Hello,

We build and test precision machine slides. Today we measure travel, pitch and yaw in three separate set-ups, and the slide has warmed up in between. We want a triple-beam laser interferometer head on an aiming base, with its reflector, that reads all three in one run. We need 150 sets a year.

Our own unit supplies the light and counts the signals. It sends 632.8 nm light, under 1 mW, through polarisation-maintaining fibre that must not bend tighter than 30 mm radius. It takes a sine and a cosine per beam and gives 5 V, all through our 9 mm cable of seven screened pairs. Our software expects the beams in an L, 12 mm apart within 0.05 mm.

The reflector rides on the slide up to 4 m away, at up to 0.7 m/s, and may stand 10 degrees askew. It bolts to four M3 holes on a 36 mm circle and may be 50 x 50 x 25 mm at most.

The head bolts to a table with M6 holes on a 25 mm grid, using cap screws with 12 mm washers. Leads apart, it must stay within 220 x 150 mm and 80 mm high, and weigh under 2.2 kg with its base. By finger, at no more than 0.1 N m, the user must steer the beams at least 60 mm each way at 4 m, up, down and sideways. One turn may move them 10 mm at most. There must be no backlash.

The beam face must take 30 mm cage accessories (6 mm rods with M3 studs). The head must come off its base without opening the optics. It works in clean rooms at 15 to 30 °C and may give off 0.5 W. Leads get tugged with up to 20 N, which must not reach the fibre joint or the circuit.

The works is a general precision shop with machining, sheet metal, printing and welding. Outside firms cast, mould, forge, treat and coat metal, and supply optics, springs and circuit boards.

Regards

**Design reasoning**

**What 4 m and 10 degrees ask of the light**

A plane mirror on the slide would lose the signal after a fraction of a milliradian of tilt, so the target has three cube corners, which send each beam back parallel. They also shift the return by twice any aiming error, so the beams must land within about 1 mm.

A 12 mm lens on the fibre gives a beam about 2.1 mm wide. It spreads to about 2.6 mm at the reflector and 3.7 mm after 8 m of path. One period is half a wavelength, 316.4 nm, so 0.7 m/s means 0.7 / 316.4e-9 = 2.2 MHz.

**One cube for three beams**

Three separate interferometers would each have their own reference path. A drift of 1 nm between two of them reads as 1 nm / 12 mm = 0.08 microradian. I use one 25 mm polarising cube instead. The L and its widest beams take 12 + 3.7 = 15.7 mm of it. The reference quarter-wave plate and mirror are cemented to the cube, so all three beams share one solid reference.

A row of cemented 6 mm prisms makes the L. The first splitter sends a third of the light 12 mm up, and the second sends half of the rest 12 mm sideways. An entry rhomboid with 23 mm offset lets the collimator lie along one side. That leaves room for a fibre loop of 32 mm radius in a chamber 75 mm wide.

The glass lies dry on aluminium plinths, and one 10 mm well of flexible epoxy holds each block. Over 15 K the aluminium outgrows the glass by 5 mm x 16.5e-6 x 15 = 1.2 micrometres at the well's edge, which 0.3 mm of epoxy can take. The windows and the outgoing wave plate stand 2 degrees askew, so that their reflections come back 4 degrees off the beams and their fringes average out.

**Setting the beams square to the reference mirror**

A tilt of 0.1 mrad between the two returning beams costs about an eighth of the signal. A sprung mirror mount could correct it, but its drift would enter the reference path. Two 30 arcmin wedges ahead of the splitters correct all three beams at once. Each bends the light 4.5 mrad, so a degree of rotation moves it 0.08 mrad. They sit in steel rings in the collimator's bore, are turned by a pin and are locked by set screws.

**Four spots per beam**

A single detector pair would ride on a steady level that changes with distance. Each receiver therefore makes four spots 90 degrees apart in phase, and opposite photodiodes subtract. The amplifiers sit 6 mm behind the receiver block, because tiny currents at 2.2 MHz would not survive a long cable. Block and board lift out together.

**Aiming the whole head**

Steering mirrors in front would lie in the measured path, and their drift would count as travel. I tilt the whole head instead. The usual cone, vee and flat would lock yaw, so the tilt plate rests on a 6 mm ball between two cones, a second ball that slides on a flat, and the tip of the upright screw. A side screw in a bridge pushes the plate's tongue for yaw about the first ball.

The levers are 157.5 mm for pitch and 161 mm for yaw. An M6 x 0.5 thread would move the spot 0.5 / 157.5 x 4000 = 12.7 mm a turn, which is too coarse. M6 x 0.25 gives 6.3 mm. The screws are aged 17-4PH stainless in phosphor bronze bushes.

A 4 mm tip ball under 35 N makes a contact pressure of about 2.8 GPa, so the pads are 440C hardened to 58 HRC. Collars stop the screws after 3 mm, about 0.3 mm before the tongue would jack against the bridge.

**Springs that take out the play**

Four springs, stretched 2.7 mm at 5.9 N/mm each, pull the plate down with 64 N, about five times the 12 N it carries. They sit inside the triangle of supports. A side spring stretched 13.2 mm at 3.0 N/mm holds the tongue on the yaw screw with 40 N. The yaw screw then carries 40 x 120 / 161 = 30 N, and about 35 N at the end of its range. With thread friction of 0.2 that needs 35 x 0.2 x 3 = 21 N mm, plus a little at the tip.

**Closing the head, bolting it and holding its leads**

Three M4 screws stand in deep wells in the housing's 14 mm end walls, outside the optics chamber. Holes in the lid let a key through, so the head comes off closed. The lid sits flush in a step.

Both leads lie in slots open at the top, under screwed clamps sealed with neutral silicone. The cable clamp squeezes the boot's wall from 2 to 1.5 mm. The fibre armour has a 7 mm collar behind a 5 mm bore.

The base's four holes stand at 125 x 100 mm, on the grid, in pressed steel seats that take the wear of repeated bolting.

**The reflector**

The cube corners sit 3 mm behind 6.5 mm openings. At 10 degrees the beam crosses the face 1.4 mm off centre, which leaves 1.85 mm for a beam of 1.3 mm radius. A screwed cover closes the back.

**Making 150 sets a year**

Moulds and dies would not pay at this number, so the aluminium bodies are milled from 6061-T6 and anodised. This asks for round pocket corners, reach for the cutter and few set-ups. Optics carrier and receiver block are black against stray light. Type plate and reflector cover are laser cut. Fine screws, bushes, seats, sleeve and rings are turned, and pads and cones are ground after hardening. The acetal knobs are turned and their flutes milled.

Glass, balls, pins, screws, the fibre pigtail and the lead coverings are bought. The board and the springs are made to our drawings.

**Order of assembly**

1. Press and bond the seats. Lay in the balls and side spring, then the tilt plate, its stop screw and the hold-down springs.
2. Screw on the bridge and draw the side spring onto its post.
3. Bond the optics on the carrier and the receivers in their block.
4. Screw the carrier into the housing. Fit the collimator, fibre, receiver block and cable, and set polarisation and wedges.
5. Close the lid, bolt the head on and run in the fine screws.
6. Close the reflector and calibrate the spacings.

**Check against the brief**

- Steering: met. The least is 71 mm against 60, where the tongue meets the base (3 / 169 x 4000).
- Movement per turn: met, 6.3 mm of at most 10.
- Knob torque: met by calculation, about 0.025 of the 0.1 N m allowed.
- Backlash: to be tested. I estimate that the springs would stall only at a friction near 0.5 in the worst corner, and the contacts are greased.
- Size: met, 192 x 129 x 71 mm with the knob out and the head tilted, within 220 x 150 x 80.
- Mass: met, about 1.8 kg of 2.2 even with the reflector (housing 0.53, base 0.4, tilt plate 0.25, the rest 0.62).
- Reflector: met, 45 x 45 x 20 mm within 50 x 50 x 25, on the 36 mm circle, usable at 10 degrees if the beams land within about 0.4 mm. The angle scale is then 1.5% low (cosine), which the software must allow for.
- Table grid, cage rods and removal without opening: met. The rods get M3 threads on a 30 mm square, in 6.1 mm seats.
- Cable: met. Six pairs carry a sine and a cosine per beam, the seventh the 5 V, and the boot fits 9 mm.
- Heat: met, 0.3 W estimated for the board, of 0.5 allowed.
- Fibre radius: 32 mm in the loop. The run from clamp to loop is to be checked with a gauge. Under 30 mm, the entry or the tack must move.
- Beam spacing: not shown. The splitters' 12 mm offset is ordered without a tolerance, and two cube corners can sit 2 x 0.05 = 0.1 mm wrong in their bores. The order needs the 0.05 mm limit, and the corners a bonding jig.
- Speed, and work at 15 to 30 °C in a clean room: to be tested.
- Range of 4 m: to be tested. The signal falls to roughly half, and the 3.5 mm receiver holes clip the edge of a 3.7 mm beam. If too little is left, the holes and the 4 mm prisms behind them must grow.
- Tug of 20 N: to be tested. The pivot ball is seated by only about 33 N, so a tug may shift the aim. The leads should be tied to the table.

Three more weak spots are mine. The wedge rings must be set to about half a degree. The cable boot passes 1 mm from the upright knob, which has to be gripped near its top, above the boot. The washers are necessary, because the seats' rounded mouths leave almost nothing under a bare screw head.

design.py (build123d, millimetres) builds the pieces and their assembly, and ends with product, the parts list, where each made piece names the folder of its shop programs. Its other words: bodies: what moves as one, the first standing still; joins: how the copies of a body hold; joints: a tree, each at 0 in the pose drawn; after: joints that move first; stops: copies that meet at the end of a range; followers: pushed along until they touch; springs: their two ends; cables: drawn only; order: each copy with the way it comes from, and how far; show: about six seconds of the product at work; comes_out: pulls right out; along: threaded on before the wire is fixed; beside: lies by the product; yearly: how many are made in a year; spec: the ratings, loads, sizes and flows of such a product; unit: two parts of one bought reducer or screw; harnesses: wires and cables with their ends, holds and runs, cut to length. Part 1 of 2:

FILE: design.py
"""Triple-beam laser interferometer head on its aiming base, with the triple reflector."""
from math import cos, degrees, radians, sin, sqrt, tan

from build123d import *


EDGE, BREAK = 0.5, 0.3
BOND = 0.05  # glue line; in a close bore, the whole play
CLEAR = {2: 2.4, 3: 3.4, 4: 4.5, 6: 6.6}
CAP_HEAD = {2: 3.8, 3: 5.5, 4: 7}
COUNTERBORE = {3: 6, 4: 7.5}
COUNTERSINK = {2: 4.5, 3: 6.8}
TAPPED = {2: 6, 3: 8, 4: 10}  # depth of blind tapped holes

# Beams: an L about the beam centre, as (y, z)
SPACING, BEAM_Z = 12, 46
BEAMS = [(-SPACING / 2, -SPACING / 2), (SPACING / 2, -SPACING / 2), (-SPACING / 2, SPACING / 2)]
LOW_Z = BEAM_Z - SPACING / 2

# Base plate
BASE_X, BASE_L, BASE_W, BASE_T, BASE_R, BASE_EDGE = 1, 161, 117, 9, 10, 0.8
WAIST_L, WAIST_W = 66, 85
TABLE_GRID = 25  # optical table, M6 holes
LUGS = [(BASE_X + x * TABLE_GRID, y * TABLE_GRID) for x in (-2.5, 2.5) for y in (-2, 2)]
LUG_D, LUG_ROUND = 14, 1.3
LUG_T, LUG_SHANK, LUG_L, LUG_PRESS = 2.5, 10, 8.8, 0.04

# Bridge over the tongue
BRIDGE_X, BRIDGE_L, BRIDGE_W, BRIDGE_H, BRIDGE_R = -97.5, 23, 54, 23, 8
ROOF_SLOT = (25, 19)
BRIDGE_SCREWS = [(BRIDGE_X + 6, y) for y in (-19, 19)]
BRIDGE_SINK = 4.5

# Tilt plate
GAP, TILT_T = 3, 7
TILT_Z = BASE_T + GAP
TONGUE_END = BRIDGE_X - BRIDGE_L / 2
TONGUE_ROOT, TONGUE_W, TONGUE_H, TONGUE_R, NECK_R = -81, 20, 13, 2, 6.5
SWING = 3.5  # beside and over the tongue: the screws' collars seat 0.3 before it meets the bridge
TUNNEL_W, TUNNEL_H = TONGUE_W + 2 * SWING, GAP + TONGUE_H + SWING

# The tilt plate lies on a ball in two cones, a ball on a flat and the pitch screw.
# Four springs pull it down with 64 N, and a fifth pulls its tongue against the yaw screw with 40 N.
# Balls, cones, pads and fine threads are fitted with low-outgassing PFPE grease.
PIVOT, SUPPORT, STOP = (60, -32), (60, 32), (60, 0)
BALL_D, SEAT_D, SEAT_T, SEAT_BORE, PAD_T = 6, 8, 4, 3, 2.5
BALL_Z = BASE_T + GAP / 2
SEAT_MOUTH = BALL_D * sqrt(2) - GAP
SUPPORT_DEEP = PAD_T + (BALL_D - GAP) / 2
SHOULDER_D, SHOULDER_L, STOP_HOLE, STOP_BORE, STOP_DEEP, TIP_ROOM = 4, 6, 6, 9.5, 6.6, 1
SPRINGS, SPRING_D, WIRE, SPRING_HOLE = [(x, y) for x in (5, 25) for y in (-16, 16)], 6, 0.8, 9
PIN_D, PIN_L, GROOVE_L, GROOVE_W, GROOVE_DEEP = 2, 18, 21, 2.1, 3
POST, ANCHOR, SIDE_SLOT, ANCHOR_DEEP, SIDE_SPRING_D, SIDE_WIRE = (-60, -25), (-60, 25), (66, 11), 5, 8, 1.2
SIDE_SLOT_AT = (POST[0], (POST[1] + ANCHOR[1]) / 2)
PIN_SUNK = GROOVE_DEEP - PIN_D / 2
HOLD_SPRING_L = TILT_Z + TILT_T - 2 * PIN_SUNK + PIN_D + WIRE
POST_HOOK = Vector(POST[0], POST[1] - (SHOULDER_D + SIDE_WIRE) / 2, TILT_Z - SHOULDER_L + 0.8 * SIDE_WIRE)
ANCHOR_HOOK = Vector(ANCHOR[0], ANCHOR[1] + (PIN_D + SIDE_WIRE) / 2, BASE_T - ANCHOR_DEEP + PIN_D / 2)
SIDE_SPRING_L = (ANCHOR_HOOK - POST_HOOK).length

# Fine screws M6 x 0.25, measured from the tip of their ball
FINE_D, FINE_PITCH, TURNS, TURNS_OFF = 6, 0.25, 12, 64  # 12 turns aim by 1.07 degrees, 64 take the screw out
TIP_D, TIP_OUT, RELIEF_D, RELIEF_W = 4, 1.5, 5.4, 2
DRILL_CONE = radians(118 / 2)
TIP_APEX = TIP_D / 2 + TIP_D / 2 / sin(DRILL_CONE)  # the ball bears on the drill's cone
BUSH_D, BUSH_L, FLANGE_D, FLANGE_T, SPOT_FACE = 9, 12, 11, 1, 14
COLLAR_AT = GAP + TONGUE_H + FLANGE_T + TURNS * FINE_PITCH
COLLAR_D, KNOB_AT = 13, 22.5
STEM_D, STEM_L, STEM_PRESS = 6, 13, 0.08
YAW_X, YAW_Z = -101, 20
YAW_SEAT = TONGUE_W / 2 + GAP + TONGUE_H
KNOB_H = 35
KNOB_SIDE = [(7, 0), (9.5, KNOB_H / 2), (7, KNOB_H)]
KNOB_BORE, KNOB_EDGE = 10, 0.8
KNOB_DEEP = 20
FLUTES, FLUTE_D, FLUTE_DEEP, FLUTE_START = 18, 2, 0.55, 0.38

# Housing and lid
HEAD_L, HEAD_W, HEAD_H, HEAD_R = 157, 83, 49, 10
HEAD_Z = TILT_Z + TILT_T
RIM, LID_T, SEAM = 0.8, 2, 0.15
LEDGE = HEAD_H - LID_T
ROOM_L, ROOM_W, ROOM_R, FLOOR = 129, 75, 8.5, 7
END_WALL = (HEAD_L - ROOM_L) / 2
LID_SCREWS = [(-73, -34), (-73, 34), (73, 32.5), (73, -32.5)]
WELLS, WELL_D = [(-71.5, 0), (72, 25), (72, -25)], COUNTERBORE[4]
WELL_FLOOR = 8
DISC_D, DISC_EDGE, APERTURE_D = 31, 0.4, 5.5
DISC_T, LIGHT_BORE, WINDOW_D, WINDOW_T = 3, 26, 8, 2
WINDOW_TILT = 2
WINDOWS = [Pos(at) * Rot(0, WINDOW_TILT, 0) for at in BEAMS]
CAGE, CAGE_D = 30, 6.1  # 30 mm optical cage system, 6 mm rods with M3 studs
CAGE_DEEP, CAGE_THREAD = 5, 6
TYPE_L, TYPE_H, TYPE_T, TYPE_R, TYPE_X, TYPE_HOLES = 52, 37, 0.8, 1, 26, (44, 30)

# Cable entries. The cable clamp squeezes the boot's wall; the fibre clamp pinches the armour's steel end.
# Both are screwed from above, under the lid, and neutral silicone seals the slits round them.
CABLE_D, BOOT_WALL, SQUEEZE = 9, 2, 0.25
FIBRE_D, ARMOUR_END, ARMOUR_BORE, ARMOUR_COLLAR_D, ARMOUR_COLLAR_T = 0.9, 5, 3, 7, 1
CABLE_ENTRY = (18, 45, 25, CABLE_D + 2 * BOOT_WALL * (1 - SQUEEZE))  # y, z, width of the clamp, bore
FIBRE_ENTRY = (-21, 39, 19, ARMOUR_END)
LID_GAP, CLAMP_GAP, CLAMP_PLAY, CLAMP_GRIP, CLAMP_INSET = 0.2, 0.2, 0.1, 14, 4
BOOT_D, BOOT_WAIST, BOOT_L, BOOT_CONE, BOOT_TAPER = 17, 15, 41, 7, 20
BRAID_WALL, BRAID_MOUTH = 1.25, 14.5  # the braid lies on the cable under the boot's waist, and opens out toward its mouth
HOSE_D, HOSE_FLARE, RIDGES, RIDGE_D = 18, 1, 20, 2.6
ARMOUR_D, ARMOUR_PITCH, ARMOUR_BAND = 5.6, 2.6, 2.2
HOSE_BEND, ARMOUR_BEND = (130, 18), (170, 22)  # radius and angle

# Optics on their carrier: fibre, collimator, two steering wedges, entry rhomboid, two splitters that make three beams, polarising cube
CARRIER_L, CARRIER_W, CARRIER_T, CARRIER_R, FOOT_D, FOOT_H = 126, 73, 5, 8, 10, 0.5
CARRIER_SCREWS = [(55, -28), (55, 28), (-55, 0)]
CARRIER_Z = HEAD_Z + FLOOR
DECK_Z = CARRIER_Z + CARRIER_T
RHOMBOID, WALK = 23, 0.8  # the fibre's 8 degree end face puts the beam WALK beside the collimator's axis
PRISM, PRISM_X = 6, 14  # the three prisms are cemented in a row
CUBE, CUBE_X, WAVE_T, MIRROR_T = 25, 45, 2, 4
WAVE_X, WAVE_TURN, WAVE_SUNK = 59.5, 2, 2
CUBE_Z, PRISM_Z = BEAM_Z - CUBE / 2, LOW_Z - PRISM / 2
ARM_PLATE = Pos(WAVE_X, 0, CUBE_Z - WAVE_SUNK) * Rot(0, 0, WAVE_TURN)

# The cube is pushed against the prisms' plinth and a side stop, and the receiver block against the plinths' far side.
# Glass lies dry on its plinth and is held only by a well of flexible epoxy under its middle, which lets the aluminium grow.
FENCE_Y, PLINTH_GAP, SIDE_STOP = 15, 5, 8
PLINTHS = [(PRISM_X, CUBE_X - CUBE / 2, -CUBE / 2, PRISM_Z),  # from x, to x, from y, top
           (CUBE_X - CUBE / 2 + PLINTH_GAP, CARRIER_L / 2, -CUBE / 2, CUBE_Z),
           (CUBE_X, CUBE_X + SIDE_STOP, CUBE / 2, PRISM_Z)]
GLUE_WELLS = [(PRISM_X + 1.5 * PRISM, -SPACING / 2, PRISM_Z), (CUBE_X, 0, CUBE_Z)]
GLUE_D, GLUE_DEEP, GLUE_VENT = 10, 0.3, 2.5

# Collimator: the ferrule is focused and bonded on a jig. In the head the sleeve is turned until the light is polarised at 45 degrees.
SLEEVE_D, SLEEVE_L, SLEEVE_PLAY, CONE_BORE, CONE_FROM = 10, 22, 0.03, 5.4, 7
LENS_D, LENS_T, LENS_R, LENS_AT, BACK_FOCUS = 6, 3.6, 5.5, 17.5, 9.6
FERRULE_D, FERRULE_L = 2.5, 10.5  # 2.5 mm fibre ferrule
LOOP_AT, LOOP_R = (-31.5, 4), 32  # the fibre's slack lies in one loop, tacked to the carrier with silicone

# The sleeve and two wedge rings lie in one bore of the carrier's boss, each under a set screw. A wedge bends the beam by 4.5 mrad;
# turned by a pin through the boss's slot, 0.08 mrad a degree, the pair sets the beams square to the reference mirror.
BOSS_X, BOSS_L, BOSS_W, BOSS_Z, BOSS_BORE_L, BOSS_EXIT, BOSS_SLOT = -13, 26.5, 13.5, 50, 25, 7, 5
RING_L, RING_SEAT, RING_HOLES, RING_HOLE_D, RING_HOLE_AT, WEDGE_D, WEDGE_T = 7, 4.8, 6, 1.5, 1.7, 6, 2
SLEEVE_Y, RINGS_X = -SPACING / 2 - RHOMBOID - WALK, BOSS_X + BOSS_BORE_L - RING_L
SET_SCREWS = [(RINGS_X + x, SLEEVE_Y) for x in (5, -5, -12.5)]
SLEEVE_BED = (17, 6)  # a slot under the sleeve: its screw presses it on two edges, as into a vee

# Each receiver makes four spots, 90 degrees apart in phase; places are (x, z) from the middle of the cube.
# Its quarter-wave plate comes before the fold prism, so that the total reflection there cannot shift the phase.
# It is cemented on a jig, then bonded by its ground sides in the relieved corner of its cell, clear of the floor.
SMALL_PRISM, SMALL_WAVE_T = 4, 1
SPOT = SMALL_PRISM + SMALL_WAVE_T
OUTPUTS = [(-y, z) for y, z in BEAMS]
CELL, CELL_R, CELL_FLOOR, CELL_HOLE, CELL_AIR, CELL_RELIEF, RELIEF_IN = 10.6, 1.6, 3, 3.5, 0.5, 3, 0.9
CELLS, RELIEFS = ([(x + SMALL_PRISM / 2 - inset, z - SMALL_PRISM / 2 + inset) for x, z in OUTPUTS] for inset in (CELL / 2, RELIEF_IN))
BLOCK_T, BLOCK_L, BLOCK_H, BLOCK_AT, BLOCK_SINK = 9, 60, 32, (-13, 1), 6.4
BLOCK_SCREWS = [(CUBE_X + x, FENCE_Y + BLOCK_T / 2) for x in (-33, -18)]  # from above: block and board lift out together
BOARD_L, BOARD_H, BOARD_T, BOARD_R, BOARD_AT, SPACER_L = 68, 30, 1.6, 2, (-17, 2), 6
BOARD_HOLES = [(x, z) for x in (-39, 13) for z in (-9, 13)]
BOARD_Y = FENCE_Y + BLOCK_T + SPACER_L + BOARD_T

# Reflector
TARGET, TARGET_T, TARGET_R, TARGET_OPENING = 45, 20, 11, 6.5
TARGET_HOLES = [(18 * x, 18 * y) for x, y in ((1, 0), (0, 1), (-1, 0), (0, -1))]  # for M3 cap screws
TARGET_SINK = 12
TARGET_AT, TARGET_TURN = (125, 21), -38.5
CORNER_D, CORNER_H, CORNER_SEAT = 10, 7.5, 3  # close behind the face, so the beams pass at 12.5 degrees of tilt
COVER, COVER_T, COVER_R, COVER_PITCH, COVER_PLAY = 30, 2, 4, 23, 0.4

UP = (Align.CENTER, Align.CENTER, Align.MIN)
DOWN = (Align.CENTER, Align.CENTER, Align.MAX)


def both_sides(half):
    """An anticlockwise outline of (x, y, radius) corners from its half at +y."""
    return half + [(x, -y, r) for x, y, r in reversed(half)]


LUG_SLOPE = (BASE_W - WAIST_W) / 2  # the lugs' flanks run at 45 degrees
BASE_OUTLINE = both_sides([
    *[(BASE_X + x, w / 2, BASE_R) for x, w in [
        (BASE_L / 2, BASE_W), (WAIST_L / 2 + LUG_SLOPE, BASE_W), (WAIST_L / 2, WAIST_W), (-WAIST_L / 2, WAIST_W),
        (-WAIST_L / 2 - LUG_SLOPE, BASE_W), (-BASE_L / 2, BASE_W), (-BASE_L / 2, BRIDGE_W)]],
    (BRIDGE_X - BRIDGE_L / 2, BRIDGE_W / 2, BRIDGE_R)])
TILT_OUTLINE = both_sides([(HEAD_L / 2, HEAD_W / 2, HEAD_R), (-HEAD_L / 2, HEAD_W / 2, HEAD_R),
                           (-HEAD_L / 2, TONGUE_W / 2, NECK_R), (TONGUE_END, TONGUE_W / 2, TONGUE_R)])


def level(points, z):
    return [(x, y, z) for x, y in points]


def facing(way, points):
    """Places at the points, with their z along the way."""
    return [Plane(point, z_dir=way).location for point in points]


def grid(length, width):
    return [(x * length / 2, y * width / 2) for x, y in ((-1, -1), (1, -1), (1, 1), (-1, 1))]


def rims(part):
    edges = part.edges().group_by(Axis.Z)
    return edges[0] + edges[-1]


def clamp_screws(entry):
    y, _, width, _ = entry
    return [((END_WALL - HEAD_L) / 2, y + side * (width / 2 - CLAMP_INSET)) for side in (-1, 1)]


def turned(*profile):
    with BuildPart() as part:
        with BuildSketch(Plane.XZ):
            Polygon(*profile, align=None)
        revolve(axis=Axis.Z)
    return part.part


def tube(outside, inside, length):
    return turned((inside / 2, 0), (outside / 2, 0), (outside / 2, length), (inside / 2, length))


def make_base_plate():
    with BuildPart() as plate:
        with BuildSketch():
            with BuildLine():
                FilletPolyline([c[:2] for c in BASE_OUTLINE], radius=[c[2] for c in BASE_OUTLINE], close=True)
            make_face()
        extrude(amount=BASE_T)
        chamfer(rims(plate), BASE_EDGE)
        with Locations(level(LUGS, BASE_T)):
            CounterBoreHole(LUG_SHANK / 2, LUG_D / 2 + SEAM, LUG_T)
        for at, deep in ((PIVOT, SEAT_T), (SUPPORT, SUPPORT_DEEP), ((BRIDGE_X, 0), PAD_T)):
            with Locations((*at, BASE_T)):
                Hole(SEAT_D / 2 + BOND, deep)
            chamfer(plate.edges(Select.LAST).sort_by(Axis.Z)[-1], EDGE)
        with Locations(SPRINGS):
            Hole(SPRING_HOLE / 2)
        with BuildSketch():
            with Locations(SPRINGS):
                SlotOverall(GROOVE_L, GROOVE_W, rotation=90)
        extrude(amount=GROOVE_DEEP, mode=Mode.SUBTRACT)
        with BuildSketch(Pos(SIDE_SLOT_AT)):
            SlotOverall(*SIDE_SLOT, rotation=90)
        extrude(amount=BASE_T, mode=Mode.SUBTRACT)
        with BuildSketch(Pos(*ANCHOR, BASE_T)):
            SlotOverall(GROOVE_L, GROOVE_W)
        extrude(amount=-ANCHOR_DEEP, mode=Mode.SUBTRACT)
        with Locations(facing((0, 0, -1), [STOP])):
            CounterBoreHole(STOP_HOLE / 2, STOP_BORE / 2, STOP_DEEP)
        with Locations(facing((0, 0, -1), BRIDGE_SCREWS)):
            CounterBoreHole(CLEAR[4] / 2, COUNTERBORE[4] / 2, BRIDGE_SINK)
    return plate.part


def make_tilt_plate():
    with BuildPart() as plate:
        with BuildSketch():
            with BuildLine():
                FilletPolyline([c[:2] for c in TILT_OUTLINE], radius=[c[2] for c in TILT_OUTLINE], close=True)
            make_face()
        extrude(amount=TONGUE_H)
        chamfer(plate.edges().group_by(Axis.Z)[0], EDGE)
        with Locations((TONGUE_ROOT, 0, TILT_T)):
            Box(2 * HEAD_L, HEAD_W, TONGUE_H, align=(Align.MIN, Align.CENTER, Align.MIN), mode=Mode.SUBTRACT)
        with Locations(WELLS):
            Hole(4 / 2)
        with Locations(STOP, POST):
            Hole(3 / 2)
        with Locations(SPRINGS):
            Hole(SPRING_HOLE / 2)
        with BuildSketch(Plane.XY.offset(TILT_T)):
            with Locations(SPRINGS):
                SlotOverall(GROOVE_L, GROOVE_W, rotation=90)
        extrude(amount=-GROOVE_DEEP, mode=Mode.SUBTRACT)
        with Locations(facing((0, 0, -1), [PIVOT, SUPPORT])):
            Hole(SEAT_D / 2 + BOND, SEAT_T)
        with Locations((BRIDGE_X, 0)):
            Hole(BUSH_D / 2)
        with Locations(facing((0, 1, 0), [(YAW_X, TONGUE_W / 2, YAW_Z - TILT_Z)])):
            Hole(SEAT_D / 2 + BOND, PAD_T)
    return plate.part


def make_bridge():
    with BuildPart() as bridge:
        with BuildSketch():
            RectangleRounded(BRIDGE_L, BRIDGE_W, BRIDGE_R)
        extrude(amount=BRIDGE_H)
        chamfer(bridge.edges().group_by(Axis.Z)[-1], BASE_EDGE)
        Box(BRIDGE_L, TUNNEL_W, TUNNEL_H, align=UP, mode=Mode.SUBTRACT)
        with BuildSketch():
            SlotOverall(*ROOF_SLOT, rotation=90)
        extrude(amount=BRIDGE_H, mode=Mode.SUBTRACT)
        with Locations(facing((0, 1, 0), [(YAW_X - BRIDGE_X, BRIDGE_W / 2, YAW_Z - BASE_T)])):
            CounterBoreHole(BUSH_D / 2, SPOT_FACE / 2, BRIDGE_W / 2 - YAW_SEAT, BRIDGE_W / 2)
        with Locations(facing((0, 0, -1), [(x - BRIDGE_X, y) for x, y in BRIDGE_SCREWS])):
            Hole(4 / 2, TAPPED[4])
    return bridge.part


def make_lug_seat():
    with BuildPart() as seat:
        Cylinder(LUG_D / 2, LUG_T, align=DOWN)
        Cylinder((LUG_SHANK + LUG_PRESS) / 2, LUG_L, align=DOWN)
        chamfer(rims(seat), BREAK)
        Hole(CLEAR[6] / 2)
        fillet(seat.edges().group_by(Axis.Z)[-1].sort_by(SortBy.RADIUS)[0], LUG_ROUND)
    return seat.part


def make_cone_seat():
    with BuildPart() as seat:
        Cylinder(SEAT_D / 2, SEAT_T, align=DOWN)
        CounterSinkHole(SEAT_BORE / 2, SEAT_MOUTH / 2, counter_sink_angle=90)
    return seat.part


def make_pad():
    with BuildPart() as pad:
        Cylinder(SEAT_D / 2, PAD_T, align=DOWN)
    return pad.part


def make_bush():
    with BuildPart() as bush:
        Cylinder((BUSH_D - BOND) / 2, BUSH_L, align=DOWN)
        chamfer(bush.edges().sort_by(Axis.Z)[0], BREAK)
        Cylinder(FLANGE_D / 2, FLANGE_T, align=UP)
        with Locations((0, 0, FLANGE_T)):
            CounterSinkHole(FINE_D / 2, FINE_D / 2 + BREAK, counter_sink_angle=90)
    return bush.part


def make_fine_screw():
    socket = (TIP_D + BOND) / 2
    with BuildPart() as screw:
        for d, start, end in ((FINE_D, TIP_OUT, COLLAR_AT - RELIEF_W), (RELIEF_D, COLLAR_AT - RELIEF_W, COLLAR_AT),
                              (COLLAR_D, COLLAR_AT, KNOB_AT), (STEM_D + STEM_PRESS, KNOB_AT, KNOB_AT + STEM_L)):  # the stem is knurled
            with Locations((0, 0, start)):
                Cylinder(d / 2, end - start, align=UP)
        chamfer(rims(screw), BREAK)
        with BuildSketch(Plane.XZ):
            Polygon((0, 0), (socket, 0), (socket, TIP_APEX - socket / tan(DRILL_CONE)), (0, TIP_APEX), align=None)
        revolve(axis=Axis.Z, mode=Mode.SUBTRACT)
    return screw.part


def flute_path():
    """The arc that the middle of a flute's round follows, as (r, z): from its lower end out over the knob's top."""
    side = Edge.make_three_point_arc(*KNOB_SIDE)
    grow = 1 + (FLUTE_D / 2 - FLUTE_DEEP) / side.radius
    points = [side.arc_center + (side @ t - side.arc_center) * grow for t in (FLUTE_START, 0.7, 1.04)]
    return [(p.X, p.Y) for p in points]


def make_knob():
    with BuildPart() as flute:
        with BuildLine(Plane.XZ) as path:
            ThreePointArc(*flute_path())
        start = Plane(path.line @ 0, x_dir=(0, 1, 0), z_dir=path.line % 0)
        with BuildSketch(start):
            Circle(FLUTE_D / 2)
        sweep()
        with Locations(start):
            Sphere(FLUTE_D / 2, arc_size2=0, align=DOWN)
    with BuildPart() as knob:
        with BuildSketch(Plane.XZ):
            with BuildLine():
                ThreePointArc(*KNOB_SIDE)
                Polyline(KNOB_SIDE[-1], (0, KNOB_H), (0, 0), KNOB_SIDE[0])
            make_face()
        revolve(axis=Axis.Z)
        chamfer(knob.edges().sort_by(Axis.Z)[-1], KNOB_EDGE)
        with Locations((0, 0, KNOB_H)):
            CounterBoreHole(STEM_D / 2, KNOB_BORE / 2, KNOB_DEEP)
        with PolarLocations(0, FLUTES):
            add(flute.part, mode=Mode.SUBTRACT)
    return knob.part


def make_housing():
    front = Plane.YZ.offset(HEAD_L / 2).shift_origin((HEAD_L / 2, 0, BEAM_Z - HEAD_Z))
    with BuildPart() as housing:
        with BuildSketch():
            RectangleRounded(HEAD_L, HEAD_W, HEAD_R)
        extrude(amount=HEAD_H)
        chamfer(rims(housing), BREAK)
        with BuildSketch(Plane.XY.offset(LEDGE)):
            RectangleRounded(HEAD_L - 2 * RIM, HEAD_W - 2 * RIM, HEAD_R - RIM)
        extrude(amount=LID_T, mode=Mode.SUBTRACT)
        with BuildSketch(Plane.XY.offset(FLOOR)):
            RectangleRounded(ROOM_L, ROOM_W, ROOM_R)
        extrude(amount=HEAD_H, mode=Mode.SUBTRACT)
        with Locations(level(WELLS, LEDGE)):
            CounterBoreHole(CLEAR[4] / 2, WELL_D / 2, LEDGE - WELL_FLOOR)
        with Locations(level(LID_SCREWS, LEDGE)):
            Hole(2 / 2, TAPPED[2])
        with Locations(CARRIER_SCREWS):
            Hole(3 / 2)
        with Locations(facing((0, 0, -1), [STOP, POST])):  # over the tips of the shoulder screws
            Hole(CLEAR[4] / 2, TIP_ROOM)
        with Locations(front):
            CounterBoreHole(LIGHT_BORE / 2, DISC_D / 2 + BOND, DISC_T, END_WALL)
            with Locations(grid(CAGE, CAGE)):
                CounterBoreHole(3 / 2, CAGE_D / 2, CAGE_DEEP, CAGE_DEEP + CAGE_THREAD)
        with Locations(facing((0, 1, 0), [(TYPE_X + x, HEAD_W / 2, HEAD_H / 2 + z) for x, z in grid(*TYPE_HOLES)])):
            Hole(2 / 2, (HEAD_W - ROOM_W) / 2)
        for entry in (CABLE_ENTRY, FIBRE_ENTRY):
            y, z, width, grip = entry
            with BuildSketch(Plane.YZ.offset(-HEAD_L / 2)):
                with Locations((y, z - HEAD_Z)):
                    Rectangle(width, HEAD_H, align=(Align.CENTER, Align.MIN))
                    Circle(grip / 2)
            extrude(amount=END_WALL + ROOM_R, mode=Mode.SUBTRACT)
            with Locations(facing((0, 0, -1), clamp_screws(entry))):
                CounterBoreHole(3 / 2, CLEAR[3] / 2, z - HEAD_Z - TAPPED[3])
    return housing.part


def make_lid():
    inset = RIM + SEAM
    with BuildPart() as lid:
        with BuildSketch():
            RectangleRounded(HEAD_L - 2 * inset, HEAD_W - 2 * inset, HEAD_R - inset)
        extrude(amount=LID_T)
        with Locations(level(WELLS, LID_T)):
            CounterSinkHole(WELL_D / 2, WELL_D / 2 + BREAK, counter_sink_angle=90)
        with Locations(level(LID_SCREWS, LID_T)):
            CounterSinkHole(CLEAR[2] / 2, COUNTERSINK[2] / 2, counter_sink_angle=90)
    return lid.part


def clamp(entry):
    """A block that fills its slot in the rear wall and carries the rim on; the origin is on the cable's axis."""
    y, z, width, grip = entry
    ledge = HEAD_Z + LEDGE - z
    with BuildPart() as block:
        with BuildSketch(Plane.XZ):
            Polygon((0, CLAMP_GAP), (END_WALL, CLAMP_GAP), (END_WALL, ledge - LID_GAP), (RIM, ledge - LID_GAP),
                    (RIM, ledge + LID_T), (BREAK, ledge + LID_T), (0, ledge + LID_T - BREAK), align=None)
        extrude(amount=width / 2 - CLAMP_PLAY, both=True)
        with BuildSketch(Plane.YZ):
            Circle(grip / 2)
        extrude(amount=END_WALL, mode=Mode.SUBTRACT)
        with Locations([(END_WALL / 2, at - y, ledge) for _, at in clamp_screws(entry)]):
            CounterBoreHole(CLEAR[3] / 2, COUNTERBORE[3] / 2, ledge - CLAMP_GRIP)
    return block.part


def make_cable_clamp():
    return clamp(CABLE_ENTRY)


def make_fibre_clamp():
    return clamp(FIBRE_ENTRY)


def make_aperture_disc():
    with BuildPart() as disc:
        Cylinder(DISC_D / 2, DISC_T, align=UP)
        chamfer(disc.edges().sort_by(Axis.Z)[-1], DISC_EDGE)
        with Locations(BEAMS):
            Hole(APERTURE_D / 2)
        with Locations(WINDOWS):
            Cylinder(WINDOW_D / 2 + BOND, 2 * WINDOW_T, mode=Mode.SUBTRACT)
    return disc.part


def make_type_plate():
    with BuildPart() as plate:
        with BuildSketch():
            RectangleRounded(TYPE_L, TYPE_H, TYPE_R)
        extrude(amount=TYPE_T)
        with Locations(grid(*TYPE_HOLES)):
            Hole(CLEAR[2] / 2)
    return plate.part


def make_carrier():
    with BuildPart() as carrier:
        with BuildSketch(Plane.XY.offset(FOOT_H)):
            RectangleRounded(CARRIER_L, CARRIER_W, CARRIER_R)
        extrude(amount=CARRIER_T - FOOT_H)
        with Locations(CARRIER_SCREWS):
            Cylinder(FOOT_D / 2, FOOT_H, align=UP)
        for start, end, near, top in PLINTHS:
            with Locations((start, near, CARRIER_T)):
                Box(end - start, FENCE_Y - near, top - DECK_Z, align=Align.MIN)
        with Locations([(x, y, z - CARRIER_Z) for x, y, z in GLUE_WELLS]):
            CounterBoreHole(GLUE_VENT / 2, GLUE_D / 2, GLUE_DEEP)
        with Locations(Pos(0, 0, -CARRIER_Z) * ARM_PLATE):
            Box(WAVE_T + 2 * BOND, CARRIER_W, CUBE, align=UP, mode=Mode.SUBTRACT)
        with Locations((BOSS_X, -CARRIER_W / 2, CARRIER_T)):
            Box(BOSS_L, BOSS_W, BOSS_Z - DECK_Z, align=Align.MIN)
        with Locations(facing((-1, 0, 0), [(BOSS_X, SLEEVE_Y, LOW_Z - CARRIER_Z)])):
            CounterBoreHole(BOSS_EXIT / 2, SLEEVE_D / 2, BOSS_BORE_L, BOSS_L)
        with Locations((RINGS_X, SLEEVE_Y, LOW_Z - CARRIER_Z)):
            Box(BOSS_SLOT, 2 * BOSS_W, BOSS_Z - LOW_Z, align=UP, mode=Mode.SUBTRACT)
        with BuildSketch(Pos(SET_SCREWS[-1])):
            SlotOverall(*SLEEVE_BED)
        extrude(amount=PRISM_Z - CARRIER_Z, mode=Mode.SUBTRACT)
        with Locations(level(SET_SCREWS, BOSS_Z - CARRIER_Z)):
            Hole(3 / 2, BOSS_Z - LOW_Z)
        with Locations(level(CARRIER_SCREWS, CARRIER_T)):
            CounterSinkHole(CLEAR[3] / 2, COUNTERSINK[3] / 2, counter_sink_angle=90)
        with Locations(BLOCK_SCREWS):
            Hole(3 / 2)
    return carrier.part


def make_collimator_sleeve():
    outside, ferrule, lens = (SLEEVE_D - SLEEVE_PLAY) / 2, (FERRULE_D + SLEEVE_PLAY) / 2, (LENS_D + BOND) / 2
    return turned((ferrule + BREAK, 0), (outside, 0), (outside, SLEEVE_L - EDGE), (outside - EDGE, SLEEVE_L), (lens, SLEEVE_L),
                  (lens, LENS_AT), (CONE_BORE / 2, LENS_AT), (CONE_BORE / 2, CONE_FROM), (ferrule, CONE_FROM), (ferrule, BREAK))


def make_wedge_ring():
    with BuildPart() as ring:
        Cylinder((SLEEVE_D - SLEEVE_PLAY) / 2, RING_L, align=UP)
        chamfer(rims(ring), BREAK)
        with Locations((0, 0, RING_L)):
            CounterBoreHole(CONE_BORE / 2, WEDGE_D / 2 + BOND, RING_L - RING_SEAT)
        with Locations((0, 0, RING_HOLE_AT)), PolarLocations(0, RING_HOLES // 2):
            Cylinder(RING_HOLE_D / 2, 2 * SLEEVE_D, rotation=(90, 0, 0), mode=Mode.SUBTRACT)
    return ring.part


def make_receiver_block():
    """The light comes in at z = 0 and leaves toward -z."""
    with BuildPart() as block:
        with Locations(BLOCK_AT):
            Box(BLOCK_L, BLOCK_H, BLOCK_T, align=DOWN)
        with BuildSketch(Plane.XY.offset(-CELL_FLOOR)):
            with Locations(CELLS):
                RectangleRounded(CELL, CELL, CELL_R)
            with Locations(RELIEFS):
                Circle(CELL_RELIEF / 2)
        extrude(amount=-BLOCK_T, mode=Mode.SUBTRACT)
        with Locations(OUTPUTS):
            Hole(CELL_HOLE / 2)
        with Locations(BOARD_HOLES):
            Hole(3 / 2)
        with Locations(facing((0, 1, 0), [(x - CUBE_X, BLOCK_AT[1] + BLOCK_H / 2, -BLOCK_T / 2) for x, _ in BLOCK_SCREWS])):
            CounterBoreHole(CLEAR[3] / 2, COUNTERBORE[3] / 2, BLOCK_SINK)
    return block.part


def make_board():
    with BuildPart() as board:
        with BuildSketch(Pos(BOARD_AT)):
            RectangleRounded(BOARD_L, BOARD_H, BOARD_R)
        extrude(amount=BOARD_T)
        with Locations(BOARD_HOLES):
            Hole(3.2 / 2)
    return board.part


def make_reflector_body():
    """The face that looks at the head is z = 0."""
    with BuildPart() as body:
        with BuildSketch():
            RectangleRounded(TARGET, TARGET, TARGET_R)
        extrude(amount=-TARGET_T)
        chamfer(rims(body), EDGE)
        with BuildSketch(Plane.XY.offset(-TARGET_T)):
            RectangleRounded(COVER + 2 * COVER_PLAY, COVER + 2 * COVER_PLAY, COVER_R + COVER_PLAY)
        extrude(amount=COVER_T, mode=Mode.SUBTRACT)
        with Locations(TARGET_HOLES):
            CounterBoreHole(CLEAR[3] / 2, COUNTERBORE[3] / 2, TARGET_SINK)
        with Locations(facing((0, 0, -1), level(OUTPUTS, -TARGET_T))):
            CounterBoreHole(TARGET_OPENING / 2, CORNER_D / 2 + BOND, TARGET_T - CORNER_SEAT)
        chamfer(body.edges(Select.LAST).group_by(Axis.Z)[0], EDGE)
        with Locations(facing((0, 0, -1), level(grid(COVER_PITCH, COVER_PITCH), COVER_T - TARGET_T))):
            Hole(2 / 2, TAPPED[2])
    return body.part


def make_reflector_cover():
    with BuildPart() as cover:
        with BuildSketch():
            RectangleRounded(COVER, COVER, COVER_R)
        extrude(amount=COVER_T)
        with Locations(level(grid(COVER_PITCH, COVER_PITCH), COVER_T)):
            CounterSinkHole(CLEAR[2] / 2, COUNTERSINK[2] / 2, counter_sink_angle=90)
    return cover.part


def hooked_spring(outside, wire, length, twist):
    loop = outside - wire
    with BuildPart() as hook:
        with BuildSketch(Plane.XZ):
            SlotCenterToCenter(loop, outside, rotation=90)
            SlotCenterToCenter(loop, loop - wire, rotation=90, mode=Mode.SUBTRACT)
        extrude(amount=wire / 2, both=True)
        split(bisect_by=Plane.XY)
    with BuildPart() as spring:
        with Locations((0, 0, length / 2)):
            Cylinder(outside / 2, length - 2 * loop)
        Hole(outside / 2 - wire)
        with Locations(Pos(0, 0, loop) * Rot(180, 0, 0), Pos(0, 0, length - loop) * Rot(0, 0, twist)):
            add(hook.part)
        Box(2 * outside, 2 * outside, length, align=UP, mode=Mode.INTERSECT)
    return spring.part


def make_hold_spring():
    return hooked_spring(SPRING_D, WIRE, HOLD_SPRING_L, 0)


def make_side_spring():
    return hooked_spring(SIDE_SPRING_D, SIDE_WIRE, SIDE_SPRING_L, 90)



def braid_lap():
    """The braid's outside under the boot, as (r, z) from the rear wall."""
    return [(CABLE_D / 2 + BRAID_WALL, BOOT_CONE), (CABLE_D / 2 + BRAID_WALL, BOOT_TAPER), (BRAID_MOUTH / 2, BOOT_L)]


def make_boot():
    """Shrunk on the cable and on the braided sleeve; its neck (z below 0) is drawn as the clamp squeezes it."""
    cable, neck = CABLE_D / 2, CABLE_ENTRY[3] / 2
    return turned((cable, -END_WALL), (neck, -END_WALL), (neck, 0), (cable + BOOT_WALL, 1), (BOOT_WAIST / 2, BOOT_CONE),
                  (BOOT_WAIST / 2, BOOT_TAPER), (BOOT_D / 2, BOOT_L), *reversed(braid_lap()), (cable, BOOT_CONE))


def make_braided_sleeve():
    radius, angle = HOSE_BEND
    outside = [(r, z - BOOT_L - HOSE_FLARE) for r, z in braid_lap()] + [(BOOT_D / 2, 0)]
    lap = turned(*outside, *[(r - BRAID_WALL, z) for r, z in reversed(outside)])
    with BuildPart() as sleeve:
        with BuildSketch():
            Circle(BOOT_D / 2)
            with PolarLocations((HOSE_D - RIDGE_D) / 2, RIDGES):
                Circle(RIDGE_D / 2)
            Circle(BOOT_D / 2 - BRAID_WALL, mode=Mode.SUBTRACT)
        revolve(axis=Axis((radius, 0, 0), (0, 1, 0)), revolution_arc=angle)
        add(lap)
    return sleeve.part


def along_bend(radius, angle):
    return Pos(radius, 0, 0) * Rot(0, angle, 0) * Pos(-radius, 0, 0)


def make_armour():
    """The fibre's buffer is fast in the steel end (z below 0), whose collar lies behind the wall, and loose in the spiral."""
    radius, angle = ARMOUR_BEND
    step = degrees(ARMOUR_PITCH / radius)
    with BuildPart() as ring:
        Cylinder(ARMOUR_D / 2, ARMOUR_BAND)
        chamfer(rims(ring), EDGE)
        Hole(ARMOUR_END / 2 - EDGE)
    end = [Pos(0, 0, -END_WALL) * tube(ARMOUR_END, FIBRE_D, END_WALL),
           Pos(0, 0, -END_WALL - ARMOUR_COLLAR_T) * tube(ARMOUR_COLLAR_D, FIBRE_D, ARMOUR_COLLAR_T)]
    with BuildPart() as armour:
        with BuildSketch():
            Circle(ARMOUR_END / 2)
            Circle(ARMOUR_BORE / 2, mode=Mode.SUBTRACT)
        revolve(axis=Axis((radius, 0, 0), (0, 1, 0)), revolution_arc=angle)
        add(end)
        with Locations([along_bend(radius, (k + 0.5) * step) for k in range(int(angle / step))]):
            add(ring.part)
    return armour.part


def make_prism(width, shift, splits=True):
    """A rhomboid that shifts a beam along x; with a wedge cemented on its coated face, part of the beam goes straight on along z."""
    half = width / 2
    with BuildPart() as prism:
        with BuildSketch(Plane.XZ):
            Polygon((-half, 0), (shift - half, 0), (shift + half, width), (-half if splits else half, width), align=None)
        extrude(amount=half, both=True)
    return prism.part


def make_glass(side, thickness):
    with BuildPart() as glass:
        Box(side, side, thickness, align=UP)
    return glass.part


def make_cube_half(side):
    """In the polarising cube, the coated diagonal sends the reference beams to -y and the returning beams to +y."""
    with BuildPart() as half:
        with BuildSketch():
            Polygon(*grid(side, side)[1:], align=None)
        extrude(amount=side / 2, both=True)
    return half.part


def make_lens():
    with BuildPart() as lens:
        with Locations((0, 0, LENS_T)):
            Sphere(LENS_R, align=DOWN)
        Cylinder(LENS_D / 2, LENS_D, align=UP, mode=Mode.INTERSECT)
    return lens.part


def make_cube_corner():
    with BuildPart() as corner:
        Cylinder(CORNER_D / 2, CORNER_H, align=DOWN)
        for turn in (0, 120, 240):
            normal = Vector(sqrt(2), 0, 1).rotate(Axis.Z, turn)
            split(bisect_by=Plane((0, 0, -CORNER_H), z_dir=normal))
    return corner.part


def make_ball(d):
    with BuildPart() as ball:
        Sphere(d / 2)
    return ball.part


def socket_screw(profile, key):
    blank = turned(*profile)
    with BuildPart() as screw:
        add(blank)
        with BuildSketch(Plane.XY.offset(profile[-1][1])):
            RegularPolygon(key / 2, 6, major_radius=False)
        extrude(amount=-0.6 * key, mode=Mode.SUBTRACT)
    return screw.part


def make_cap_screw(d, length):
    head = CAP_HEAD[d] / 2
    return socket_screw([(0, -length), (d / 2, -length), (d / 2, 0), (head, 0), (head, d), (0, d)], {2: 1.5, 3: 2.5, 4: 3}[d])


def make_sunk_screw(d, length):
    head = 1.12 * d
    return socket_screw([(0, -length), (d / 2, -length), (d / 2, d / 2 - head), (head, 0), (0, 0)], {2: 1.3, 3: 2}[d])


def make_set_screw(length):
    return socket_screw([(0, -length), (1, -length), (1.5, 0.5 - length), (1.5, 0), (0, 0)], 1.5)


def make_shoulder_screw():
    return socket_screw([(0, -7), (1.5, -7), (1.5, -1.5), (1.1, -1.5), (1.1, 0), (SHOULDER_D / 2, 0), (SHOULDER_D / 2, SHOULDER_L),
                         (3.5, SHOULDER_L), (3.5, SHOULDER_L + 3), (0, SHOULDER_L + 3)], 2)


def frame(origin, x_dir, z_dir):
    return Plane(origin, x_dir, z_dir).location

X, Y, Z, BACK, NEAR, UNDER = (1, 0, 0), (0, 1, 0), (0, 0, 1), (-1, 0, 0), (0, -1, 0), (0, 0, -1)
ADJUSTERS = [frame((BRIDGE_X, 0, BASE_T), X, Z), frame((YAW_X, TONGUE_W / 2, YAW_Z), X, Y)]
BOOT = frame((-HEAD_L / 2, *CABLE_ENTRY[:2]), NEAR, BACK)
HOSE = BOOT * Pos(0, 0, BOOT_L + HOSE_FLARE)
ARMOUR = frame((-HEAD_L / 2, *FIBRE_ENTRY[:2]), NEAR, BACK)
DISC = frame((HEAD_L / 2 - DISC_T, 0, BEAM_Z), Y, X)
RINGS = [frame((RINGS_X, SLEEVE_Y, LOW_Z), Y, way) for way in (X, BACK)]
SLEEVE = frame((RINGS_X - RING_L - SLEEVE_L, SLEEVE_Y, LOW_Z), Y, X)
FERRULE = SLEEVE * Pos(0, 0, LENS_AT - BACK_FOCUS - FERRULE_L)
RECEIVERS = [frame((CUBE_X + x, FENCE_Y + CELL_FLOOR + CELL_AIR, BEAM_Z + z), BACK, Y) for x, z in OUTPUTS]
BOARD = frame((CUBE_X, BOARD_Y, BEAM_Z), X, NEAR)
TYPE_PLATE = frame((TYPE_X, HEAD_W / 2, HEAD_Z + HEAD_H / 2), X, Y)
REFLECTOR = Pos(*TARGET_AT, TARGET / 2) * Rot(0, 0, TARGET_TURN) * Rot(90, 0, 0)
OVER = Rot(180, 0, 0)
HOOK_Z = PIN_SUNK - (PIN_D + WIRE) / 2

if __name__ == "__main__":
    lug_seat, cone_seat, pad, bush, fine_screw, knob = make_lug_seat(), make_cone_seat(), make_pad(), make_bush(), make_fine_screw(), make_knob()
    pin, small_prism, lid_screw = tube(PIN_D, 0, PIN_L), make_prism(SMALL_PRISM, SPOT), make_sunk_screw(2, 6)
    small_wave_plate, wave_plate, wedge_ring = make_glass(SMALL_PRISM, SMALL_WAVE_T), make_glass(CUBE, WAVE_T), make_wedge_ring()
    assembly = Compound(children=[
        Location() * make_base_plate(),  # Base plate-1
        *[Pos(*at, BASE_T) * lug_seat for at in LUGS],  # Lug seat
        Pos(*PIVOT, BASE_T) * cone_seat,  # Cone seat-1
        *[Pos(*at, TILT_Z) * OVER * cone_seat for at in (PIVOT, SUPPORT)],  # Cone seat
        *[Pos(*at, BALL_Z) * make_ball(BALL_D) for at in (PIVOT, SUPPORT)],  # Pivot ball
        *[at * pad for at in ADJUSTERS],  # Pad
        Pos(*SUPPORT, BALL_Z - BALL_D / 2) * pad,  # Pad-3
        Pos(0, 0, TILT_Z) * make_tilt_plate(),  # Tilt plate-1
        Pos(BRIDGE_X, 0, BASE_T) * make_bridge(),  # Bridge-1
        *[Pos(*at, BRIDGE_SINK) * OVER * make_cap_screw(4, 12) for at in BRIDGE_SCREWS],  # Bridge screw
        *[at * Pos(0, 0, GAP + TONGUE_H) * bush for at in ADJUSTERS],  # Bush
        *[at * fine_screw for at in ADJUSTERS],  # Fine screw
        *[at * Pos(0, 0, TIP_D / 2) * make_ball(TIP_D) for at in ADJUSTERS],  # Tip ball
        *[at * Pos(0, 0, KNOB_AT) * knob for at in ADJUSTERS],  # Knob
        *[Pos(*at, TILT_Z) * OVER * make_shoulder_screw() for at in (STOP, POST)],  # Shoulder screw
        *[Pos(*at, HOOK_Z) * make_hold_spring() for at in SPRINGS],  # Hold spring
        frame(POST_HOOK, X, ANCHOR_HOOK - POST_HOOK) * make_side_spring(),  # Side spring-1
        *[frame((x, y - PIN_L / 2, z), X, Y) * pin for z in (PIN_SUNK, HEAD_Z - PIN_SUNK) for x, y in SPRINGS],  # Anchor pin
        frame((ANCHOR[0] - PIN_L / 2, ANCHOR[1], ANCHOR_HOOK.Z), Y, X) * pin,  # Anchor pin-9
        Pos(0, 0, HEAD_Z) * make_housing(),  # Housing-1
        *[Pos(*at, HEAD_Z + WELL_FLOOR) * make_cap_screw(4, 14) for at in WELLS],  # Head screw
        Pos(0, 0, HEAD_Z + LEDGE) * make_lid(),  # Lid-1
        *[Pos(*at, HEAD_Z + HEAD_H) * lid_screw for at in LID_SCREWS],  # Lid screw
        DISC * make_aperture_disc(),  # Aperture disc-1
        *[DISC * at * tube(WINDOW_D, 0, WINDOW_T) for at in WINDOWS],  # Window
        TYPE_PLATE * make_type_plate(),  # Type plate-1
        *[TYPE_PLATE * Pos(*at, TYPE_T) * make_cap_screw(2, 4) for at in grid(*TYPE_HOLES)],  # Type plate screw
        Pos(-HEAD_L / 2, *CABLE_ENTRY[:2]) * make_cable_clamp(),  # Cable clamp-1
        Pos(-HEAD_L / 2, *FIBRE_ENTRY[:2]) * make_fibre_clamp(),  # Fibre clamp-1
        *[Pos(*at, entry[1] + CLAMP_GRIP) * make_cap_screw(3, 20) for entry in (CABLE_ENTRY, FIBRE_ENTRY) for at in clamp_screws(entry)],  # Clamp screw
        BOOT * make_boot(),  # Boot-1
        HOSE * make_braided_sleeve(),  # Braided sleeve-1
        ARMOUR * make_armour(),  # Fibre armour-1
        Pos(0, 0, CARRIER_Z) * make_carrier(),  # Carrier-1
        *[Pos(*at, DECK_Z) * make_sunk_screw(3, 10) for at in CARRIER_SCREWS],  # Carrier screw
        *[at * wedge_ring for at in RINGS],  # Wedge ring
        *[at * Pos(0, 0, RING_SEAT) * tube(WEDGE_D, 0, WEDGE_T) for at in RINGS],  # Wedge prism
        *[Pos(*at, BOSS_Z - SLEEVE_PLAY / 2) * make_set_screw(5) for at in SET_SCREWS],  # Set screw
        SLEEVE * make_collimator_sleeve(),  # Collimator sleeve-1
        SLEEVE * Pos(0, 0, LENS_AT) * make_lens(),  # Lens-1
        FERRULE * tube(FERRULE_D, 0, FERRULE_L),  # Ferrule-1
        frame((PRISM_X, SLEEVE_Y + WALK, LOW_Z), Y, X) * make_prism(PRISM, RHOMBOID, False),  # Entry rhomboid-1
        frame((PRISM_X + PRISM, -SPACING / 2, LOW_Z), Z, X) * make_prism(PRISM, SPACING),  # Upward splitter-1
        frame((PRISM_X + 2 * PRISM, -SPACING / 2, LOW_Z), Y, X) * make_prism(PRISM, SPACING),  # Sideways splitter-1
        *[frame((CUBE_X, 0, BEAM_Z), way, Z) * make_cube_half(CUBE) for way in (X, BACK)],  # Polarising cube half
        ARM_PLATE * frame((-WAVE_T / 2, 0, CUBE / 2), Y, X) * wave_plate,  # Arm wave plate-1
        frame((CUBE_X, -CUBE / 2, BEAM_Z), X, NEAR) * wave_plate,  # Arm wave plate-2
        frame((CUBE_X, -CUBE / 2 - WAVE_T, BEAM_Z), X, NEAR) * make_glass(CUBE, MIRROR_T),  # Reference mirror-1
        frame((CUBE_X, FENCE_Y, BEAM_Z), X, NEAR) * make_receiver_block(),  # Receiver block-1
        *[Pos(*at, DECK_Z + BLOCK_H - BLOCK_SINK) * make_cap_screw(3, 30) for at in BLOCK_SCREWS],  # Block screw
        *[at * make_glass(SMALL_PRISM, SMALL_PRISM) for at in RECEIVERS],  # Receiver splitter
        *[at * Pos(0, 0, SMALL_PRISM) * small_wave_plate for at in RECEIVERS],  # Half-wave plate
        *[at * frame((SMALL_PRISM / 2, 0, SMALL_PRISM / 2), Y, X) * small_wave_plate for at in RECEIVERS],  # Quarter-wave plate
        *[at * frame((SPOT, 0, SMALL_PRISM / 2), BACK, Y) * make_cube_half(SMALL_PRISM) for at in RECEIVERS],  # Fold prism
        *[at * frame(on, Y, Z) * small_prism for on in ((0, 0, SPOT), (SPOT, 0, SMALL_PRISM)) for at in RECEIVERS],  # Polarising prism
        BOARD * make_board(),  # Board-1
        *[BOARD * Pos(*at, BOARD_T) * tube(6, 3.2, SPACER_L) for at in BOARD_HOLES],  # Spacer
        *[BOARD * Pos(at) * OVER * make_cap_screw(3, 14) for at in BOARD_HOLES],  # Board screw
        REFLECTOR * make_reflector_body(),  # Reflector body-1
        *[REFLECTOR * Pos(*at, -CORNER_SEAT) * make_cube_corner() for at in OUTPUTS],  # Cube corner
        REFLECTOR * Pos(0, 0, COVER_T - TARGET_T) * OVER * make_reflector_cover(),  # Reflector cover-1
        *[REFLECTOR * Pos(*at, -TARGET_T) * OVER * lid_screw for at in grid(COVER_PITCH, COVER_PITCH)],  # Cover screw
    ])


def copies(piece, *numbers):
    return [f"{piece}-{n}" for n in numbers or (1,)]


def put(names, way=Z, travel=60):
    return {"put": names, "from": way, "travel": travel}


def made(piece, material, finish, **more):
    return {piece: {"folder": piece.lower().replace(" ", "_"), "material": material, "finish": finish, **more}}


def optic(name, grams):
    return {"bought": name, "material": "glass", "finish": "clear glass", "grams": grams}


def thread(male, d, pitch, start, end):
    return [{"male": male, "d": d, "pitch": pitch, "from": [0, 0, start], "to": [0, 0, end]}]


def on_loop(angle, z):
    """A point of the fibre's loop, anticlockwise from its near side."""
    return [LOOP_AT[0] + LOOP_R * sin(radians(angle)), LOOP_AT[1] - LOOP_R * cos(radians(angle)), z]


def tack(angle):
    return {"by": "glue", "on": "Carrier-1", "at": on_loop(angle, DECK_Z + FIBRE_D), "along": [cos(radians(angle)), sin(radians(angle)), 0]}


def open_end(place):
    return {"by": "open", "body": "head", "at": place.position, "out": -place.z_axis.direction}


ALLOY, RED, SILVER, BLACK = "aluminium 6061-T6", "#a82a28 anodised aluminium", "#dcdcdc anodised aluminium", "black anodised aluminium"
TWO, THREE, FOUR = (1, 2), (1, 2, 3), (1, 2, 3, 4)
ARM = PIVOT[0] - TONGUE_END
DIP, RISE, YAW = degrees(GAP / ARM), degrees(SWING / ARM), degrees(SWING / (ARM - TONGUE_R))  # until the tongue meets base or bridge
REAR = -REFLECTOR.z_axis.direction
SIGNALS = ["+5V", "GND", *[f"{wave}{n}{leg}" for n in THREE for wave in ("SIN", "COS") for leg in "PN"]]
COLOURS = "red blue white brown green yellow grey pink black violet grey-pink red-blue white-green brown-green".split()
CORES = [(str(n), net, colour, 0.06 if n in TWO else 0.005) for n, (net, colour) in enumerate(zip(SIGNALS, COLOURS), 1)]  # pin, net, colour, amps
UPPER_PINS = copies("Anchor pin", 5, 6, 7, 8)

TILT_STEPS = [put(["Tilt plate-1"]), put(copies("Cone seat", 2, 3), UNDER), put(["Pad-2"], Y), put(["Bush-1"])]
HEAD_GROUPS = [
    *[{"group": f"receiver {n}", "steps": [
        put([f"Receiver splitter-{n}"]), put([f"Quarter-wave plate-{n}"], BACK), put([f"Fold prism-{n}"], BACK),
        put([f"Half-wave plate-{n}"], Y), put(copies("Polarising prism", n, n + 3), Y)]} for n in THREE],
    *[{"group": f"wedge {n}", "steps": [put([f"Wedge ring-{n}"]), put([f"Wedge prism-{n}"], way)]} for n, way in ((1, X), (2, BACK))],
    {"group": "collimator", "steps": [put(["Collimator sleeve-1"]), put(["Lens-1"], X), put(["Ferrule-1"], BACK)]},
    {"group": "prisms", "steps": [put([name], X) for name in ("Entry rhomboid-1", "Upward splitter-1", "Sideways splitter-1")]},
    {"group": "cube", "steps": [put([name], NEAR) for name in (*copies("Polarising cube half", *TWO), "Arm wave plate-2", "Reference mirror-1")]},
    {"group": "disc", "steps": [put(["Aperture disc-1"]), put(copies("Window", *THREE), -(DISC * WINDOWS[0]).z_axis.direction)]},
    {"group": "sleeve", "steps": [put(["Braided sleeve-1"]), put(["Boot-1"], X)]},
    {"group": "receivers", "steps": [
        put(["Receiver block-1"]), *[put([f"@receiver {n}"], Y) for n in THREE],
        put(copies("Spacer", *FOUR), Y), put(["Board-1"], Y), put(copies("Board screw", *FOUR), Y)]},
    {"group": "optics", "steps": [
        put(["Carrier-1"]), put(["@cube"]), put(["@prisms"]), put(["Arm wave plate-1"]),
        put(["@wedge 1"], BACK, 90), put(["@wedge 2"], BACK, 90), put(copies("Set screw", *TWO))]},
    {"group": "head", "steps": [
        put(["Housing-1"]), put(["@disc"], X), put(["Type plate-1"], Y), put(copies("Type plate screw", *FOUR), Y),
        put(["@optics"]), put(copies("Carrier screw", *THREE)),
        {"put": ["@collimator"], "path": [[-15, 0, 0], [0, 0, 60]]}, put(["Set screw-3"]), put(["Fibre armour-1"]),
        put(["Fibre clamp-1"]), put(copies("Clamp screw", 3, 4)), put(["@receivers"]), put(copies("Block screw", *TWO)),
        put(["@sleeve"]), put(["Cable clamp-1"]), put(copies("Clamp screw", *TWO)), put(["Lid-1"]), put(copies("Lid screw", *FOUR))]},
]
CARRIED = [name for steps in [TILT_STEPS] + [group["steps"] for group in HEAD_GROUPS] for step in steps for name in step["put"] if name[0] != "@"]

product = {
    "name": "Triple-beam laser interferometer head",
    "yearly": 150,
    "pieces": {
        **made("Base plate", ALLOY, RED), **made("Tilt plate", ALLOY, RED), **made("Bridge", ALLOY, RED),
        **made("Housing", ALLOY, SILVER), **made("Lid", ALLOY, SILVER), **made("Aperture disc", ALLOY, SILVER),
        **made("Cable clamp", ALLOY, SILVER), **made("Fibre clamp", ALLOY, SILVER), **made("Type plate", "aluminium 5052-H32", SILVER),
        **made("Reflector body", ALLOY, SILVER), **made("Reflector cover", ALLOY, SILVER),
        **made("Carrier", ALLOY, BLACK), **made("Receiver block", ALLOY, BLACK),
        **made("Collimator sleeve", "stainless steel 303", "stainless steel"), **made("Wedge ring", "stainless steel 303", "stainless steel"),
        **made("Fine screw", "stainless steel 17-4PH", "stainless steel", threads=thread(True, FINE_D, FINE_PITCH, TIP_OUT, COLLAR_AT - RELIEF_W)),
        **made("Bush", "phosphor bronze", "bronze", threads=thread(False, FINE_D, FINE_PITCH, -BUSH_L, FLANGE_T)),
        **made("Cone seat", "stainless steel 440C", "stainless steel"), **made("Pad", "stainless steel 440C", "stainless steel"),
        **made("Lug seat", "steel C45", "blackened steel"), **made("Knob", "acetal (POM)", "#2b2b2d plastic"),
        **made("Hold spring", "spring steel", "blackened steel"), **made("Side spring", "spring steel", "blackened steel"), **made("Board", "FR4", "green plastic"),
        "Pivot ball": {"bought": "BALL 6"}, "Tip ball": {"bought": "BALL 4"}, "Anchor pin": {"bought": "ISO2338 2x18"},
        "Bridge screw": {"bought": "ISO4762 M4x12"}, "Head screw": {"bought": "ISO4762 M4x14"},
        "Lid screw": {"bought": "ISO10642 M2x6", "finish": "stainless steel"}, "Cover screw": {"bought": "ISO10642 M2x6", "finish": "stainless steel"},
        "Block screw": {"bought": "ISO4762 M3x30"}, "Type plate screw": {"bought": "ISO4762 M2x4"}, "Clamp screw": {"bought": "ISO4762 M3x20"},
        "Carrier screw": {"bought": "ISO10642 M3x10"}, "Board screw": {"bought": "ISO4762 M3x14"}, "Set screw": {"bought": "ISO4026 M3x5"},
        "Shoulder screw": {"bought": "shoulder screw 4 x 6, M3, 12.9", "material": "alloy steel 12.9", "finish": "blackened steel",
                           "grams": 1.7, "threads": thread(True, 3, 0.5, -1.5, -7)},
        "Spacer": {"bought": "aluminium round spacer M3 x 6, plain, outside 6", "material": "aluminium", "finish": "plain aluminium", "grams": 0.33},
        "Boot": {"bought": "adhesive-lined heat-shrink tube 24/6, 55 long", "material": "polyolefin", "finish": "#38393c plastic", "grams": 4},
        "Braided sleeve": {"bought": "expandable braided sleeving, 8 to 16 mm bore", "material": "PET", "finish": "#2f3032 plastic", "grams": 3},
        "Fibre armour": {"bought": "spiral fibre armour tube 5.6 x 3, black coated, with a collared end 5 x 14",
                         "material": "stainless steel 304", "finish": "blackened steel", "grams": 4},
        "Ferrule": {"bought": "polarisation-maintaining fibre pigtail 633 nm, ferrule 2.5 x 10.5, 8 degree face at 45 degrees to the slow axis",
                    "material": "ceramic", "finish": "white plastic", "grams": 0.3},
        "Lens": optic("achromatic doublet 6 mm, f 12 mm, coated 400-700 nm", 0.24),
        "Wedge prism": optic("wedge prism 6 x 2, 30 arcmin, paired to 10 arcsec, coated for 633 nm", 0.14),
        "Entry rhomboid": optic("rhomboid prism 6 x 6, offset 23", 2.1),
        "Upward splitter": optic("lateral displacement beam splitter 6 x 6, offset 12, 33:67, beams parallel to 5 arcsec", 1.4),
        "Sideways splitter": optic("lateral displacement beam splitter 6 x 6, offset 12, 50:50, beams parallel to 5 arcsec", 1.4),
        "Polarising cube half": optic("polarising beam splitter cube 25, coated for 633 nm", 20),
